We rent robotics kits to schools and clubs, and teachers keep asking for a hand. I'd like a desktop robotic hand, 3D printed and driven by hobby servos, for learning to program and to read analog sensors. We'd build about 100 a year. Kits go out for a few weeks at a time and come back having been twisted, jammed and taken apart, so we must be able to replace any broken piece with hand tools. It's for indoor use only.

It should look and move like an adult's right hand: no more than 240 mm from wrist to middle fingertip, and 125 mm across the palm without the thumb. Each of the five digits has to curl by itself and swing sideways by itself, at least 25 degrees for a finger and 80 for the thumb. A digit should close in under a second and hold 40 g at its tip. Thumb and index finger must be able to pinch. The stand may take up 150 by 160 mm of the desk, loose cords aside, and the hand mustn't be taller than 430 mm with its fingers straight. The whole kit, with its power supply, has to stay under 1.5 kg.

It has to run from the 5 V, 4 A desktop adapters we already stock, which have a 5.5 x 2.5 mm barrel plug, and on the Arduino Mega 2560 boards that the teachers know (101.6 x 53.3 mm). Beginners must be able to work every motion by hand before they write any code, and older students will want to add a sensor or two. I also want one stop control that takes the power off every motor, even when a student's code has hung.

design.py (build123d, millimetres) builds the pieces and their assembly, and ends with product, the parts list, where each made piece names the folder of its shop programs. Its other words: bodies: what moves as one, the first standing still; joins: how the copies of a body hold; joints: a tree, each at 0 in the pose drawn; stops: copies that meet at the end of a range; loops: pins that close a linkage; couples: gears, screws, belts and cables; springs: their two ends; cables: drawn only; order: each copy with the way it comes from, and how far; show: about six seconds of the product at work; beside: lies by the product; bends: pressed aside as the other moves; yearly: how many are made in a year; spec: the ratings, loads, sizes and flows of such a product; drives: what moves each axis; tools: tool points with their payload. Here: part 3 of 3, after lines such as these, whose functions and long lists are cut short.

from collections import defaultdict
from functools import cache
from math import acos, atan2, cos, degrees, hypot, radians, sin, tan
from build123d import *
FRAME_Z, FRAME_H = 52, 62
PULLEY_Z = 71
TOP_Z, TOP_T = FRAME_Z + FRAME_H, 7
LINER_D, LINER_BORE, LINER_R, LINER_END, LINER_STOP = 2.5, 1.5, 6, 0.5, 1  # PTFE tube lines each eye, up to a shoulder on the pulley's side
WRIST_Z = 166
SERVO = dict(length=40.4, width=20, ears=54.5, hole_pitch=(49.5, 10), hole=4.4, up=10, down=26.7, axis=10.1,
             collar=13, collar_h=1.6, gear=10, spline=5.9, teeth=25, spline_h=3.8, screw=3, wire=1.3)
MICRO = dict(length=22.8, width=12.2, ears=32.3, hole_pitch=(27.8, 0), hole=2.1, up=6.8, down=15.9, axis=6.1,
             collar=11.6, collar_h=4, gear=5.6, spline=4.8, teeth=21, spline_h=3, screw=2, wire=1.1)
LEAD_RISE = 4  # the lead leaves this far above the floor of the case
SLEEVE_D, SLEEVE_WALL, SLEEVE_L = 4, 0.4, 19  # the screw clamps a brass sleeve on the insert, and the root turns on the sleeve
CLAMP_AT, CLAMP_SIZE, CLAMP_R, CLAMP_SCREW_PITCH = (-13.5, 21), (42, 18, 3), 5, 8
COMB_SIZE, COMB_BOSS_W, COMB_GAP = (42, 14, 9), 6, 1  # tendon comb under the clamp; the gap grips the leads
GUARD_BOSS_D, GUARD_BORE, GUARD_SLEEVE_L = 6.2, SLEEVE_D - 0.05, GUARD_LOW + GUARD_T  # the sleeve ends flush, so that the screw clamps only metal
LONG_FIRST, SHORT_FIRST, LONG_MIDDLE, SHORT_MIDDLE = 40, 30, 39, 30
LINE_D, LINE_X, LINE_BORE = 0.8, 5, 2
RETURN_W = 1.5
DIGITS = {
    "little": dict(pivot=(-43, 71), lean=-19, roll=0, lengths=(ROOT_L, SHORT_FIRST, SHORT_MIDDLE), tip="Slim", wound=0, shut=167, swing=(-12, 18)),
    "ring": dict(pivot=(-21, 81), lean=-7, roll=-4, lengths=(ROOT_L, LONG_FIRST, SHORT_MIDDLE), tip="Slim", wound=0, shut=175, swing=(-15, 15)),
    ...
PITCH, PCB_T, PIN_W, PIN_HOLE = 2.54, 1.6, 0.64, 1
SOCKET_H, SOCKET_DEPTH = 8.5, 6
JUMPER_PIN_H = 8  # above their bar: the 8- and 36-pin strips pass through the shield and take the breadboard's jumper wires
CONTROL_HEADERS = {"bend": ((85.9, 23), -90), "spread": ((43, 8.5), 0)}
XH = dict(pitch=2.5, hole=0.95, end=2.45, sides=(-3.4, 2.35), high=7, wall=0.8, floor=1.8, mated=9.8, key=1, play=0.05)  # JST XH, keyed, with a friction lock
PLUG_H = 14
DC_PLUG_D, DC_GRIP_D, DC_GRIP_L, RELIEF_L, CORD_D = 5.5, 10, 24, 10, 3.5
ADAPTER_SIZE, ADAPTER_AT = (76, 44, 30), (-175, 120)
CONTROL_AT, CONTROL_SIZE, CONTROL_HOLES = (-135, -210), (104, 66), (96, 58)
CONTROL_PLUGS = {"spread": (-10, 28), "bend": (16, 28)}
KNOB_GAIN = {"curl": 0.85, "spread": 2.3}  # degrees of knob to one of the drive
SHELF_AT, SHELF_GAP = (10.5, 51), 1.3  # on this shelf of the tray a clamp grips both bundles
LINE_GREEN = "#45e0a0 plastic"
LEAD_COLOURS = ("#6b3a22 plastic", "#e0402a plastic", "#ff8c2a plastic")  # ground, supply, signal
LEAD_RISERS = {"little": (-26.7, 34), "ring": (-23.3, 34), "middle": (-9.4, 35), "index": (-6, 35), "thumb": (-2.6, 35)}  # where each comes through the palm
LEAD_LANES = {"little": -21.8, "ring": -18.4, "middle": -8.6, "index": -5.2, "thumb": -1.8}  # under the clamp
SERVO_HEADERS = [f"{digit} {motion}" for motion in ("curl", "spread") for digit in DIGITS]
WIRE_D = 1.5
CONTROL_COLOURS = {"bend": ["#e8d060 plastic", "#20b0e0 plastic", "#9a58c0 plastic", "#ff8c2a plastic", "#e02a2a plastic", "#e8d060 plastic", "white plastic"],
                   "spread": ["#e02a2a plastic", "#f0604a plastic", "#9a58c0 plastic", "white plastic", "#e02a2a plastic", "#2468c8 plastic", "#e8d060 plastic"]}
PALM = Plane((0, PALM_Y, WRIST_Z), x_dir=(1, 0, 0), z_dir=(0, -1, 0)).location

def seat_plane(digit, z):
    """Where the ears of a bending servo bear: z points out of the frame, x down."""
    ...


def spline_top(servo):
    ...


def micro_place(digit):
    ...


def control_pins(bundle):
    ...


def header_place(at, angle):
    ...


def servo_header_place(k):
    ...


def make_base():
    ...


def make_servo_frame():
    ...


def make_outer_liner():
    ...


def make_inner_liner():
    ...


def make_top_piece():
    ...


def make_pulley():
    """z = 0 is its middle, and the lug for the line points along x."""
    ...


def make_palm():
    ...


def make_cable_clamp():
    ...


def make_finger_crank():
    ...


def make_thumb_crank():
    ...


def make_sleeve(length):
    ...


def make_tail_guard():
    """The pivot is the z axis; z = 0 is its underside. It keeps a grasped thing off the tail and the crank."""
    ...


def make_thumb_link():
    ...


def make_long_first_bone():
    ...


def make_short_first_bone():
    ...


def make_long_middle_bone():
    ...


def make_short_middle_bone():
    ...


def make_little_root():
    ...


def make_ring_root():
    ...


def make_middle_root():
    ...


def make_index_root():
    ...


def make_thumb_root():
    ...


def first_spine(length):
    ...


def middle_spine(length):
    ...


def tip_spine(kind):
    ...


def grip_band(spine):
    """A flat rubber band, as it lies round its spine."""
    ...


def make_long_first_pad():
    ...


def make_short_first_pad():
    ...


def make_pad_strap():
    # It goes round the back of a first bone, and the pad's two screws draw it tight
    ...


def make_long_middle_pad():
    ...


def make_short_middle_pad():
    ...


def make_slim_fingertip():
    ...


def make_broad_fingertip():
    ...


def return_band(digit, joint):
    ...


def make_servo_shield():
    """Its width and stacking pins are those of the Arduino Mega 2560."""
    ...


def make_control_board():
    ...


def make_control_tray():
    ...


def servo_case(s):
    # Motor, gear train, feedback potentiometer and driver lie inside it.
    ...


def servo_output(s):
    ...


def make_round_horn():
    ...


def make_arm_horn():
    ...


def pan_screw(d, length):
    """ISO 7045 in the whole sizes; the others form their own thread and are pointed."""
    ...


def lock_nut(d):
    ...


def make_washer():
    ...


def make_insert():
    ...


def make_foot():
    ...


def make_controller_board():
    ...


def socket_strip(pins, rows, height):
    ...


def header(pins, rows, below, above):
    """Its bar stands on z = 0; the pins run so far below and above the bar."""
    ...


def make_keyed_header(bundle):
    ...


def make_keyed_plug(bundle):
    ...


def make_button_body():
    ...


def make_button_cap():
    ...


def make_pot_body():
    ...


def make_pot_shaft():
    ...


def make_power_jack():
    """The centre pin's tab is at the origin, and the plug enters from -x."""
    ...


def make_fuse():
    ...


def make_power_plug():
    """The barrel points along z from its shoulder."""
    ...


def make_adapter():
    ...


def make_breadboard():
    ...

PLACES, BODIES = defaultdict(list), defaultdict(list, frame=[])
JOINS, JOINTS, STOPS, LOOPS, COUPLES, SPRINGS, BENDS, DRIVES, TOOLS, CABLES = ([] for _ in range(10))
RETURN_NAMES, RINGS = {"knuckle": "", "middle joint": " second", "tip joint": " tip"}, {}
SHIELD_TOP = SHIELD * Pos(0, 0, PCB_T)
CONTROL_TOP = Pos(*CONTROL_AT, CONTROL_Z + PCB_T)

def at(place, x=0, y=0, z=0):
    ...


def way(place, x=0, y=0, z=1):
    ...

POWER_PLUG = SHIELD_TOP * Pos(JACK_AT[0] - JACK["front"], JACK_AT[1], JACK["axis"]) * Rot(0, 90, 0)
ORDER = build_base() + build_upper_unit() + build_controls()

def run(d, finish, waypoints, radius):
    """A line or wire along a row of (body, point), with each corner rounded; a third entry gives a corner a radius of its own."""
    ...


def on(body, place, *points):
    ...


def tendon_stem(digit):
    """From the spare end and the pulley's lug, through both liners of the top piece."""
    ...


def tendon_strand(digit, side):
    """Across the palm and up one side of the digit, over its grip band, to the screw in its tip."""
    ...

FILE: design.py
def lay_tendons():
    """Braided polyethylene line, 0.8 mm, 600 N. Between the top piece and the palm the stem ends in a spliced eye; a second line slides through it
    and runs up both sides of the digit, so that its two strands pull alike. The eyes aren't drawn"""
    for digit in DIGITS:
        stem = tendon_stem(digit)
        run(LINE_D, LINE_GREEN, stem + tendon_strand(digit, -1), 3.2 * LINE_D)
        run(LINE_D, LINE_GREEN, stem[-1:] + tendon_strand(digit, 1), 3.2 * LINE_D)


def servo_lead(header_no, seat, servo, points):
    """Three cores side by side, from a servo's outlet to its plug on the shield."""
    outlet = at(seat, servo["axis"] - 1, 0, LEAD_RISE - servo["down"])
    for k, colour in enumerate(LEAD_COLOURS):
        across = Vector(way(seat, 0, 1, 0)) * (k - 1) * servo["wire"]
        if across.X * (k - 1) < 0:
            across = -across
        plug = SHIELD_TOP * servo_header_place(header_no) * Pos(k * PITCH, 0, PITCH + PLUG_H)
        run(servo["wire"], colour, [("frame", Vector(p) + across) for p in (outlet, *points)] + on("frame", plug, (0, 0, 6), (0, 0, 0)), 3.2 * servo["wire"])


def lay_servo_leads():
    """A micro servo's lead comes through the palm, passes under the clamp and drops through the top piece; the others hang inside the frame.
    Each has length to spare, so that it is plugged before the frame goes on the base; that slack hangs in the frame and isn't drawn"""
    for k, digit in enumerate(DIGITS):
        seat, rear = PALM * micro_place(digit), -MICRO["down"] - 4 - 1.5 * (digit == "thumb")
        (x, y), under, lane, over = LEAD_RISERS[digit], LEAD_LANES[digit], 3.5 * (k - 2) + 3, COMB_SIZE[2] + COMB_GAP / 2
        loop = MICRO["axis"] + 7
        points = [at(seat, loop, 0, LEAD_RISE - MICRO["down"]), at(seat, loop, 0, rear)]
        if digit == "thumb":
            points += [at(PALM, 12, y + 14, rear), at(PALM, x, y + 10, rear)]
        points += [at(PALM, x, y, rear), at(PALM, x, y, over), at(PALM, under, CLAMP_AT[1] + 7, over), at(PALM, under, CLAMP_AT[1] - 10, over),
                   (lane * 0.4 - 8, -3.5 - 1.2 * k, WRIST_Z - 17), (lane * 0.5 + 4, -3.5 - 1.2 * k, TOP_Z + 4), (lane, -3.5 - 1.2 * k, FRAME_Z + 12)]
        servo_lead(SERVO_HEADERS.index(f"{digit} spread"), seat, MICRO, points)
        seat = seat_plane(digit, PULLEY_Z).location
        servo_lead(SERVO_HEADERS.index(f"{digit} curl"), seat, SERVO, [at(seat, SERVO["axis"] + 6, 0, LEAD_RISE - SERVO["down"])])


def lay_control_wires():
    """Seven wires in each bundle: one leaves through the front of the base, one through its left side; both pass under the clamp of the tray."""
    for name, colours in CONTROL_COLOURS.items():
        for k, colour in enumerate(colours):
            pin = Pos(*control_pins(name)[-1 - k if name == "bend" else k], XH["mated"])
            start, end = SHIELD_TOP * header_place(*CONTROL_HEADERS[name]) * pin, CONTROL_TOP * Pos(*CONTROL_PLUGS[name]) * pin
            x, y, z = at(start, z=7)
            if name == "bend":
                sag = [(x - 8, -64, z + 3 - k), (-80 + 7 * k, -106 - k, 17 - k)]
            else:
                sag = [(-52, y - 2, z + 5 - 2 * k), (-82, y - 34, 58 - 6 * k), (-132 + 2 * k, -100, 16)]
            lane = CONTROL_TOP * Pos(end.position.X - CONTROL_AT[0], SHELF_AT[1], SHELF_GAP / 2)
            points = on("frame", start, (0, 0, 0), (0, 0, 16)) + [("frame", p) for p in sag]
            points += [("frame", at(lane, 0, y, z), 3.2 * WIRE_D) for y, z in ((24, 0), (-13, 0), (-13, 20))]
            run(WIRE_D, colour, points + [("frame", at(end, z=11), 3.2 * WIRE_D), *on("frame", end, (0, 0, 0))], 14)


def lay_cord():
    x, y, z = ADAPTER_AT[0] + ADAPTER_SIZE[0] / 2 + RELIEF_L, ADAPTER_AT[1], ADAPTER_SIZE[2] / 2
    points = [at(POWER_PLUG, z=-DC_GRIP_L), at(POWER_PLUG, z=-DC_GRIP_L - 70), (x + 50, y + 20, 2 * z), (x + 15, y, z), (x, y, z)]
    run(CORD_D, "black rubber", [("frame", p) for p in points], 30)


lay_tendons()
lay_servo_leads()
lay_control_wires()
lay_cord()


def copies(piece, shape):
    return [place * shape for place in PLACES[piece]]


if __name__ == "__main__":
    assembly = Compound(children=[
        *copies("Base", make_base()),  # Base
        *copies("Servo frame", make_servo_frame()),  # Servo frame
        *copies("Top piece", make_top_piece()),  # Top piece
        *copies("Outer liner", make_outer_liner()),  # Outer liner
        *copies("Inner liner", make_inner_liner()),  # Inner liner
        *copies("Pulley", make_pulley()),  # Pulley
        *copies("Palm", make_palm()),  # Palm
        *copies("Cable clamp", make_cable_clamp()),  # Cable clamp
        *copies("Finger crank", make_finger_crank()),  # Finger crank
        *copies("Thumb crank", make_thumb_crank()),  # Thumb crank
        *copies("Thumb link", make_thumb_link()),  # Thumb link
        *copies("Pivot sleeve", make_sleeve(SLEEVE_L)),  # Pivot sleeve
        *copies("Guard sleeve", make_sleeve(GUARD_SLEEVE_L)),  # Guard sleeve
        *copies("Tail guard", make_tail_guard()),  # Tail guard
        *copies("Little root", make_little_root()),  # Little root
        *copies("Ring root", make_ring_root()),  # Ring root
        *copies("Middle root", make_middle_root()),  # Middle root
        *copies("Index root", make_index_root()),  # Index root
        *copies("Thumb root", make_thumb_root()),  # Thumb root
        *copies("Long first bone", make_long_first_bone()),  # Long first bone
        *copies("Short first bone", make_short_first_bone()),  # Short first bone
        *copies("Long middle bone", make_long_middle_bone()),  # Long middle bone
        *copies("Short middle bone", make_short_middle_bone()),  # Short middle bone
        *copies("Long first pad", make_long_first_pad()),  # Long first pad
        *copies("Short first pad", make_short_first_pad()),  # Short first pad
        *copies("Long middle pad", make_long_middle_pad()),  # Long middle pad
        *copies("Short middle pad", make_short_middle_pad()),  # Short middle pad
        *copies("Pad strap", make_pad_strap()),  # Pad strap
        *copies("Slim fingertip", make_slim_fingertip()),  # Slim fingertip
        *copies("Broad fingertip", make_broad_fingertip()),  # Broad fingertip
        *copies("Servo shield", make_servo_shield()),  # Servo shield
        *copies("Control board", make_control_board()),  # Control board
        *copies("Control tray", make_control_tray()),  # Control tray
        *copies("Long first grip band", grip_band(first_spine(LONG_FIRST))),  # Long first grip band
        *copies("Short first grip band", grip_band(first_spine(SHORT_FIRST))),  # Short first grip band
        *copies("Long middle grip band", grip_band(middle_spine(LONG_MIDDLE))),  # Long middle grip band
        *copies("Short middle grip band", grip_band(middle_spine(SHORT_MIDDLE))),  # Short middle grip band
        *copies("Slim tip grip band", grip_band(tip_spine("Slim"))),  # Slim tip grip band
        *copies("Broad tip grip band", grip_band(tip_spine("Broad"))),  # Broad tip grip band
        *copies("Straight return band", return_band("ring", "knuckle")),  # Straight return band
        *copies("Straight second return band", return_band("ring", "middle joint")),  # Straight second return band
        *copies("Straight tip return band", return_band("ring", "tip joint")),  # Straight tip return band
        *copies("Middle return band", return_band("middle", "knuckle")),  # Middle return band
        *copies("Middle second return band", return_band("middle", "middle joint")),  # Middle second return band
        *copies("Middle tip return band", return_band("middle", "tip joint")),  # Middle tip return band
        *copies("Index return band", return_band("index", "knuckle")),  # Index return band

        *copies("Index second return band", return_band("index", "middle joint")),  # Index second return band
        *copies("Index tip return band", return_band("index", "tip joint")),  # Index tip return band
        *copies("Thumb return band", return_band("thumb", "knuckle")),  # Thumb return band
        *copies("Thumb tip return band", return_band("thumb", "tip joint")),  # Thumb tip return band
        *copies("Servo case", servo_case(SERVO)),  # Servo case
        *copies("Servo output", servo_output(SERVO)),  # Servo output
        *copies("Round horn", make_round_horn()),  # Round horn
        *copies("Micro servo case", servo_case(MICRO)),  # Micro servo case
        *copies("Micro servo output", servo_output(MICRO)),  # Micro servo output
        *copies("Arm horn", make_arm_horn()),  # Arm horn
        *copies("Controller", make_controller_board()),  # Controller
        *copies("Controller socket 8 ways", socket_strip(8, 1, SOCKET_H)),  # Controller socket 8 ways
        *copies("Controller socket 10 ways", socket_strip(10, 1, SOCKET_H)),  # Controller socket 10 ways
        *copies("Controller socket 36 ways", socket_strip(18, 2, SOCKET_H)),  # Controller socket 36 ways
        *copies("Stacking header 8 pins", header(8, 1, SOCKET_DEPTH, JUMPER_PIN_H)),  # Stacking header 8 pins
        *copies("Stacking header 10 pins", header(10, 1, SOCKET_DEPTH, 3)),  # Stacking header 10 pins
        *copies("Stacking header 36 pins", header(18, 2, SOCKET_DEPTH, JUMPER_PIN_H)),  # Stacking header 36 pins
        *copies("Header 3 pins", header(3, 1, 3, SOCKET_DEPTH)),  # Header 3 pins
        *copies("Header 7 pins", make_keyed_header("bend")),  # Header 7 pins
        *copies("Header 8 pins", make_keyed_header("spread")),  # Header 8 pins
        *copies("Plug 3 ways", socket_strip(3, 1, PLUG_H)),  # Plug 3 ways
        *copies("Plug 7 ways", make_keyed_plug("bend")),  # Plug 7 ways
        *copies("Plug 8 ways", make_keyed_plug("spread")),  # Plug 8 ways
        *copies("Potentiometer", make_pot_body()),  # Potentiometer
        *copies("Potentiometer shaft", make_pot_shaft()),  # Potentiometer shaft
        *copies("Stop button", make_button_body()),  # Stop button
        *copies("Stop button cap", make_button_cap()),  # Stop button cap
        *copies("Power jack", make_power_jack()),  # Power jack
        *copies("Curl fuse", make_fuse()),  # Curl fuse
        *copies("Spread fuse", make_fuse()),  # Spread fuse
        *copies("Power plug", make_power_plug()),  # Power plug
        *copies("Mains adapter", make_adapter()),  # Mains adapter
        *copies("Breadboard", make_breadboard()),  # Breadboard
        *copies("Foot", make_foot()),  # Foot
        *copies("Hinge screw", pan_screw(2, 16)),  # Hinge screw
        *copies("Tip screw", pan_screw(2, 20)),  # Tip screw
        *copies("Hinge nut", lock_nut(2)),  # Hinge nut
        *copies("Crank screw", pan_screw(2, 6)),  # Crank screw
        *copies("Thumb crank screw", pan_screw(2, 6)),  # Thumb crank screw
        *copies("Ear bolt", pan_screw(2, 10)),  # Ear bolt
        *copies("Ear nut", lock_nut(2)),  # Ear nut
        *copies("Horn screw", pan_screw(3, 5)),  # Horn screw
        *copies("Pivot screw", pan_screw(3, 25)),  # Pivot screw
        *copies("Guard screw", pan_screw(3, 30)),  # Guard screw
        *copies("Pivot insert", make_insert()),  # Pivot insert
        *copies("Wrist bolt", pan_screw(4, 25)),  # Wrist bolt
        *copies("Wrist nut", lock_nut(4)),  # Wrist nut
        *copies("Short screw", pan_screw(2.2, 6.5)),  # Short screw
        *copies("Small screw", pan_screw(2.2, 9.5)),  # Small screw
        *copies("Pad screw", pan_screw(2.2, 13)),  # Pad screw
        *copies("Clamp screw", pan_screw(2.9, 9.5)),  # Clamp screw
        *copies("Ear screw", pan_screw(3.5, 9.5)),  # Ear screw
        *copies("Corner screw", pan_screw(3.5, 16)),  # Corner screw
        *copies("Link washer", make_washer()),  # Link washer
    ])

PRINTED = ["Base", "Servo frame", "Pulley", "Palm", "Finger crank", "Thumb crank", "Thumb link", "Tail guard", "Pad strap", "Slim fingertip", "Broad fingertip", "Control tray",
           *[f"{digit.capitalize()} root" for digit in DIGITS],
           *[f"{size} {segment} {part}" for size in ("Long", "Short") for segment in ("first", "middle") for part in ("bone", "pad")]]
STANDARD_SERVO = "hobby servo standard 55 g, metal gears, 1 N m"
MICRO_SERVO = "hobby servo micro 13 g, metal gears, 0.18 N m, with 400 mm lead"
POTENTIOMETER = "snap-in rotary potentiometer, 10k linear, 0.05 W, knurled shaft"
STOP_BUTTON = "PCB latching push switch 8.5 x 8.5, self-locking, round cap"
CONTROLLER = "Arduino Mega 2560 controller board, 5 V"


def unit(name, material, finish, grams, **more):
    return {"bought": name, "material": material, "finish": finish, "grams": grams, **more}


def output_thread(s):
    return [{"male": False, "d": s["screw"], "pitch": {2: 0.4, 3: 0.5}[s["screw"]], "from": [0, 0, spline_top(s)], "to": [0, 0, spline_top(s) - s["spline_h"] - 2]}]


def gesture(seconds, **motions):
    """Curls count from straight."""
    move = {}
    for motion, angles in motions.items():
        for digit, angle in angles.items():
            angle -= DIGITS[digit]["wound"] if motion == "curl" else 0
            move[f"{digit} {motion}"] = angle
            move[f"{digit} {motion} knob"] = angle * KNOB_GAIN[motion]
    return {"move": move, "seconds": seconds}


product = {
    "name": "Printed five-finger tendon hand with ten servos",
    "yearly": 100,
    "pieces": {
        **{name: {"folder": name.lower().replace(" ", "_"), "material": "ABS", "finish": "black plastic"} for name in PRINTED},
        "Top piece": {"folder": "top_piece", "material": "PETG", "finish": "black plastic"},  # in ABS its long flat arms would warp
        "Cable clamp": {"folder": "cable_clamp", "material": "ABS", "finish": "#c4f2dc plastic"},
        "Pivot sleeve": {"folder": "pivot_sleeve", "material": "brass C260", "finish": "brass"},
        "Guard sleeve": {"folder": "guard_sleeve", "material": "brass C260", "finish": "brass"},
        "Servo shield": {"folder": "servo_shield", "material": "FR4", "finish": "#2458a8 plastic"},
        "Control board": {"folder": "control_board", "material": "FR4", "finish": "#2458a8 plastic"},
        **{name: unit("flat rubber band 5 x 1, white", "rubber NR", "#f4f2f0 plastic", 0.3) for name in PLACES if name.endswith("grip band")},
        **{name: unit(f"silicone elastic ring {bore} x {wall} x {RETURN_W}, 50 Shore A", "silicone", "#f4f2f0 plastic", round(0.006 * (bore + wall) * wall, 2), flexible=True)
           for name, (bore, wall) in RINGS.items()},
        **{name: unit(f"PTFE tube {LINER_D} x {LINER_BORE}, cut to length", "PTFE", "black plastic", 0.08, flexible=True) for name in ("Outer liner", "Inner liner")},
        "Servo case": unit(STANDARD_SERVO, "pa6, glass-filled", "black plastic", 53.8),
        "Servo output": unit(STANDARD_SERVO, "brass", "brass", 1.2, threads=output_thread(SERVO)),
        "Round horn": unit("round servo horn 21 mm, 25-tooth spline", "pom", "black plastic", 1.3),
        "Micro servo case": unit(MICRO_SERVO, "pa6, glass-filled", "black plastic", 12.7),
        "Micro servo output": unit(MICRO_SERVO, "brass", "brass", 0.7, threads=output_thread(MICRO)),
        "Arm horn": unit("single-arm micro servo horn, 21-tooth spline", "pom", "black plastic", 0.2),
        "Controller": unit(CONTROLLER, "FR4", "#1c6a9c plastic", 30),
        **{f"Controller socket {n} ways": unit(CONTROLLER, "pbt", "black plastic", round(0.08 * n, 1)) for n in (8, 10, 36)},
        **{f"Stacking header {n} pins": unit(f"stacking pin header, {n} pins, 2.54 mm pitch, 3 A", "brass", "nickel", round(0.07 * n, 1)) for n in (8, 10, 36)},
        "Header 3 pins": unit("pin header 1x3, 2.54 mm pitch, straight, 3 A", "brass", "black plastic", 0.2),
        "Plug 3 ways": unit("servo plug 1x3, 2.54 mm pitch, supply in the middle, 3 A", "pa6", "black plastic", 0.4),
        "Header 7 pins": unit("JST XH header B7B-XH-A, 7 pins, 2.5 mm pitch, shrouded and keyed, 3 A", "pa66", "black plastic", 0.6),
        "Plug 7 ways": unit("JST XH crimp plug XHP-7, 7 ways, 2.5 mm pitch, keyed, 3 A", "pa66", "black plastic", 0.7),
        "Header 8 pins": unit("JST XH header B8B-XH-A, 8 pins, 2.5 mm pitch, shrouded and keyed, 3 A", "pa66", "black plastic", 0.7),
        "Plug 8 ways": unit("JST XH crimp plug XHP-8, 8 ways, 2.5 mm pitch, keyed, 3 A", "pa66", "black plastic", 0.8),
        "Stop button": unit(STOP_BUTTON, "pa66", "black plastic", 0.97),
        "Stop button cap": unit(STOP_BUTTON, "pom", "red plastic", 0.25),
        "Potentiometer": unit(POTENTIOMETER, "zinc steel", "zinc steel", 1.8),
        "Potentiometer shaft": unit(POTENTIOMETER, "pom", "black plastic", 0.6),
        "Power jack": unit("board power jack 5.5 x 2.5 with three solder tabs, 5 A", "brass", "black plastic", 1.8),
        "Curl fuse": unit("resettable fuse, size 1206, holds 0.5 A, trips at 1 A", "FR4", "black plastic", 0.01),
        "Spread fuse": unit("resettable fuse, size 1206, holds 0.25 A, trips at 0.5 A", "FR4", "black plastic", 0.01),
        "Power plug": unit("DC barrel plug 5.5 x 2.5, moulded on the adapter's cord", "pvc", "black plastic", 4),
        "Mains adapter": unit("desktop power supply 5 V 4 A, 20 W, double insulated, fused", "pc", "black plastic", 120),
        "Breadboard": unit("mini breadboard, 170 points, self-adhesive", "ABS", "#3a78c8 plastic", 13),
        "Foot": {"bought": "FOOT 10x3"},
        "Hinge screw": {"bought": "ISO7045 M2x16"},
        "Tip screw": {"bought": "ISO7045 M2x20"},
        "Hinge nut": {"bought": "ISO10511 M2"},
        "Crank screw": {"bought": "ISO7045 M2x6", "finish": "blackened steel"},
        "Thumb crank screw": {"bought": "ISO7045 M2x6"},
        "Ear bolt": {"bought": "ISO7045 M2x10"},
        "Ear nut": {"bought": "ISO10511 M2"},
        "Horn screw": {"bought": "ISO7045 M3x5"},
        "Pivot screw": {"bought": "ISO7045 M3x25"},
        "Guard screw": {"bought": "ISO7045 M3x30"},
        "Pivot insert": {"bought": "INSERT M3x6"},
        "Wrist bolt": {"bought": "ISO7045 M4x25"},
        "Wrist nut": {"bought": "ISO10511 M4"},
        "Short screw": {"bought": "TAPPING 2.2x6.5"},
        "Small screw": {"bought": "TAPPING 2.2x9.5"},
        "Pad screw": {"bought": "TAPPING 2.2x13"},
        "Clamp screw": {"bought": "TAPPING 2.9x9.5"},
        "Ear screw": {"bought": "TAPPING 3.5x9.5", "finish": "blackened steel"},
        "Corner screw": {"bought": "TAPPING 3.5x16"},
        "Link washer": {"bought": "ISO7089 M2.5"},
    },
    "bodies": BODIES,
    "joins": JOINS,
    "joints": JOINTS,
    "stops": STOPS,
    "loops": LOOPS,
    "couples": COUPLES,
    "springs": SPRINGS,
    "bends": BENDS,
    "drives": DRIVES,
    "tools": TOOLS,
    # Rails. The adapter gives 5 V, 4 A through its cord and barrel plug to J1 of the shield.
    #   Servo rail, 5 V, 3.8 A: past the 4 A fuse F1, the shunt R14, 4400 uF and the 10 A contact of the relay K1. Nothing in it throttles the current:
    #     above 3.8 A, smoothed over 0.1 s, the monitor U1 drops the relay and latches, until the stop button has been pressed and released.
    #   Logic rail, 4.9 V, 0.16 A: from ahead of F1, through the 0.5 A fuse F2 and the ideal diode Q3, to the controller's 5V pin, the control board and K1's coil.
    # Drives. Each servo holds its own driver and feedback potentiometer; one three-core lead (brown ground, red supply, orange pulse)
    #   runs to its header, J2 to J11, and the pulse comes through 220 ohms from the controller:
    #     curl    little D40, ring D38, middle D36, index D34, thumb D32
    #     spread  little D30, ring D28, middle D26, index D24, thumb D22
    #   Each ground returns through its own 0.05 ohm, 1 W shunt. D2 to D5 pick one, and A5 reads it at 2 V an ampere, 2.4 mA a count.
    #   The supply reaches each header through its own resettable fuse, F3 to F12: those for curl hold 0.5 A and trip at 1 A,
    #   those for spread hold 0.25 A and trip at 0.5 A.
    #   A stalled standard servo would draw 1.5 A and a micro one 0.7 A. The controller ramps every move and starts the servos one after another.
    #   It stops winding a digit at 0.5 A and eases a spread servo that holds with over 0.23 A, their rated torques, and it drops the relay
    #   if one branch takes 2 A. A grip with all five digits takes 3.1 A, and all ten servos in motion 3.3 A.
    # Inputs. Ten 10 k potentiometers on the control board, little finger to thumb, by two keyed bundles of seven wires:
    #     curl to A15..A11 (J12, 7-way plugs, with 5 V), spread to A0..A4 (J13, 8-way plugs, with RUN). There are no brakes, fans or joint sensors.
    #   Sensors on the breadboard plug by jumper wires on the shield's stacking pins: A6 and A7 (J15), A8 and A9 (J16), 5 V and ground (J14).
    # Stop. The 5 V of one bundle passes the red button on the control board and comes back in the other as RUN, which feeds K1's coil.
    #   The button pressed, or either bundle pulled, cuts all ten drives with no transistor's help. The controller arms the relay at D7;
    #   it sees RUN at D6 and the servo rail at A10, and if the rail outlasts RUN it sends no more pulses.
    "cables": CABLES,
    "order": ORDER,  # tendons and leads are threaded by hand between these steps, before the clamp is drawn tight
    "beside": ["Control tray-1", "Mains adapter-1"],
    "show": [
        gesture(0.8, curl=dict(middle=0, index=0, thumb=0), spread=dict(little=-10, ring=-3, middle=2, index=12, thumb=-25)),
        gesture(0.6, curl=dict(little=150)),
        gesture(0.6, curl=dict(little=0, ring=150)),
        gesture(0.6, curl=dict(ring=0, middle=140)),
        gesture(0.7, curl=dict(little=150, ring=150, middle=0), spread=dict(little=-12, ring=-10, middle=-15, index=15)),
        gesture(0.7, curl=dict(little=0, ring=0), spread=dict(little=-8, ring=-6, middle=-6, index=-6, thumb=-62)),
        gesture(0.8, curl=dict(index=140, thumb=85)),
        gesture(0.7, curl=dict(index=60, thumb=30), spread=dict.fromkeys(DIGITS, 0)),
        gesture(1, curl={digit: d["shut"] for digit, d in DIGITS.items()}),
        gesture(0.9, curl={digit: d["wound"] for digit, d in DIGITS.items()})],
    "spec": {"grams": 1150, "volts": 5, "watts": 20},
}
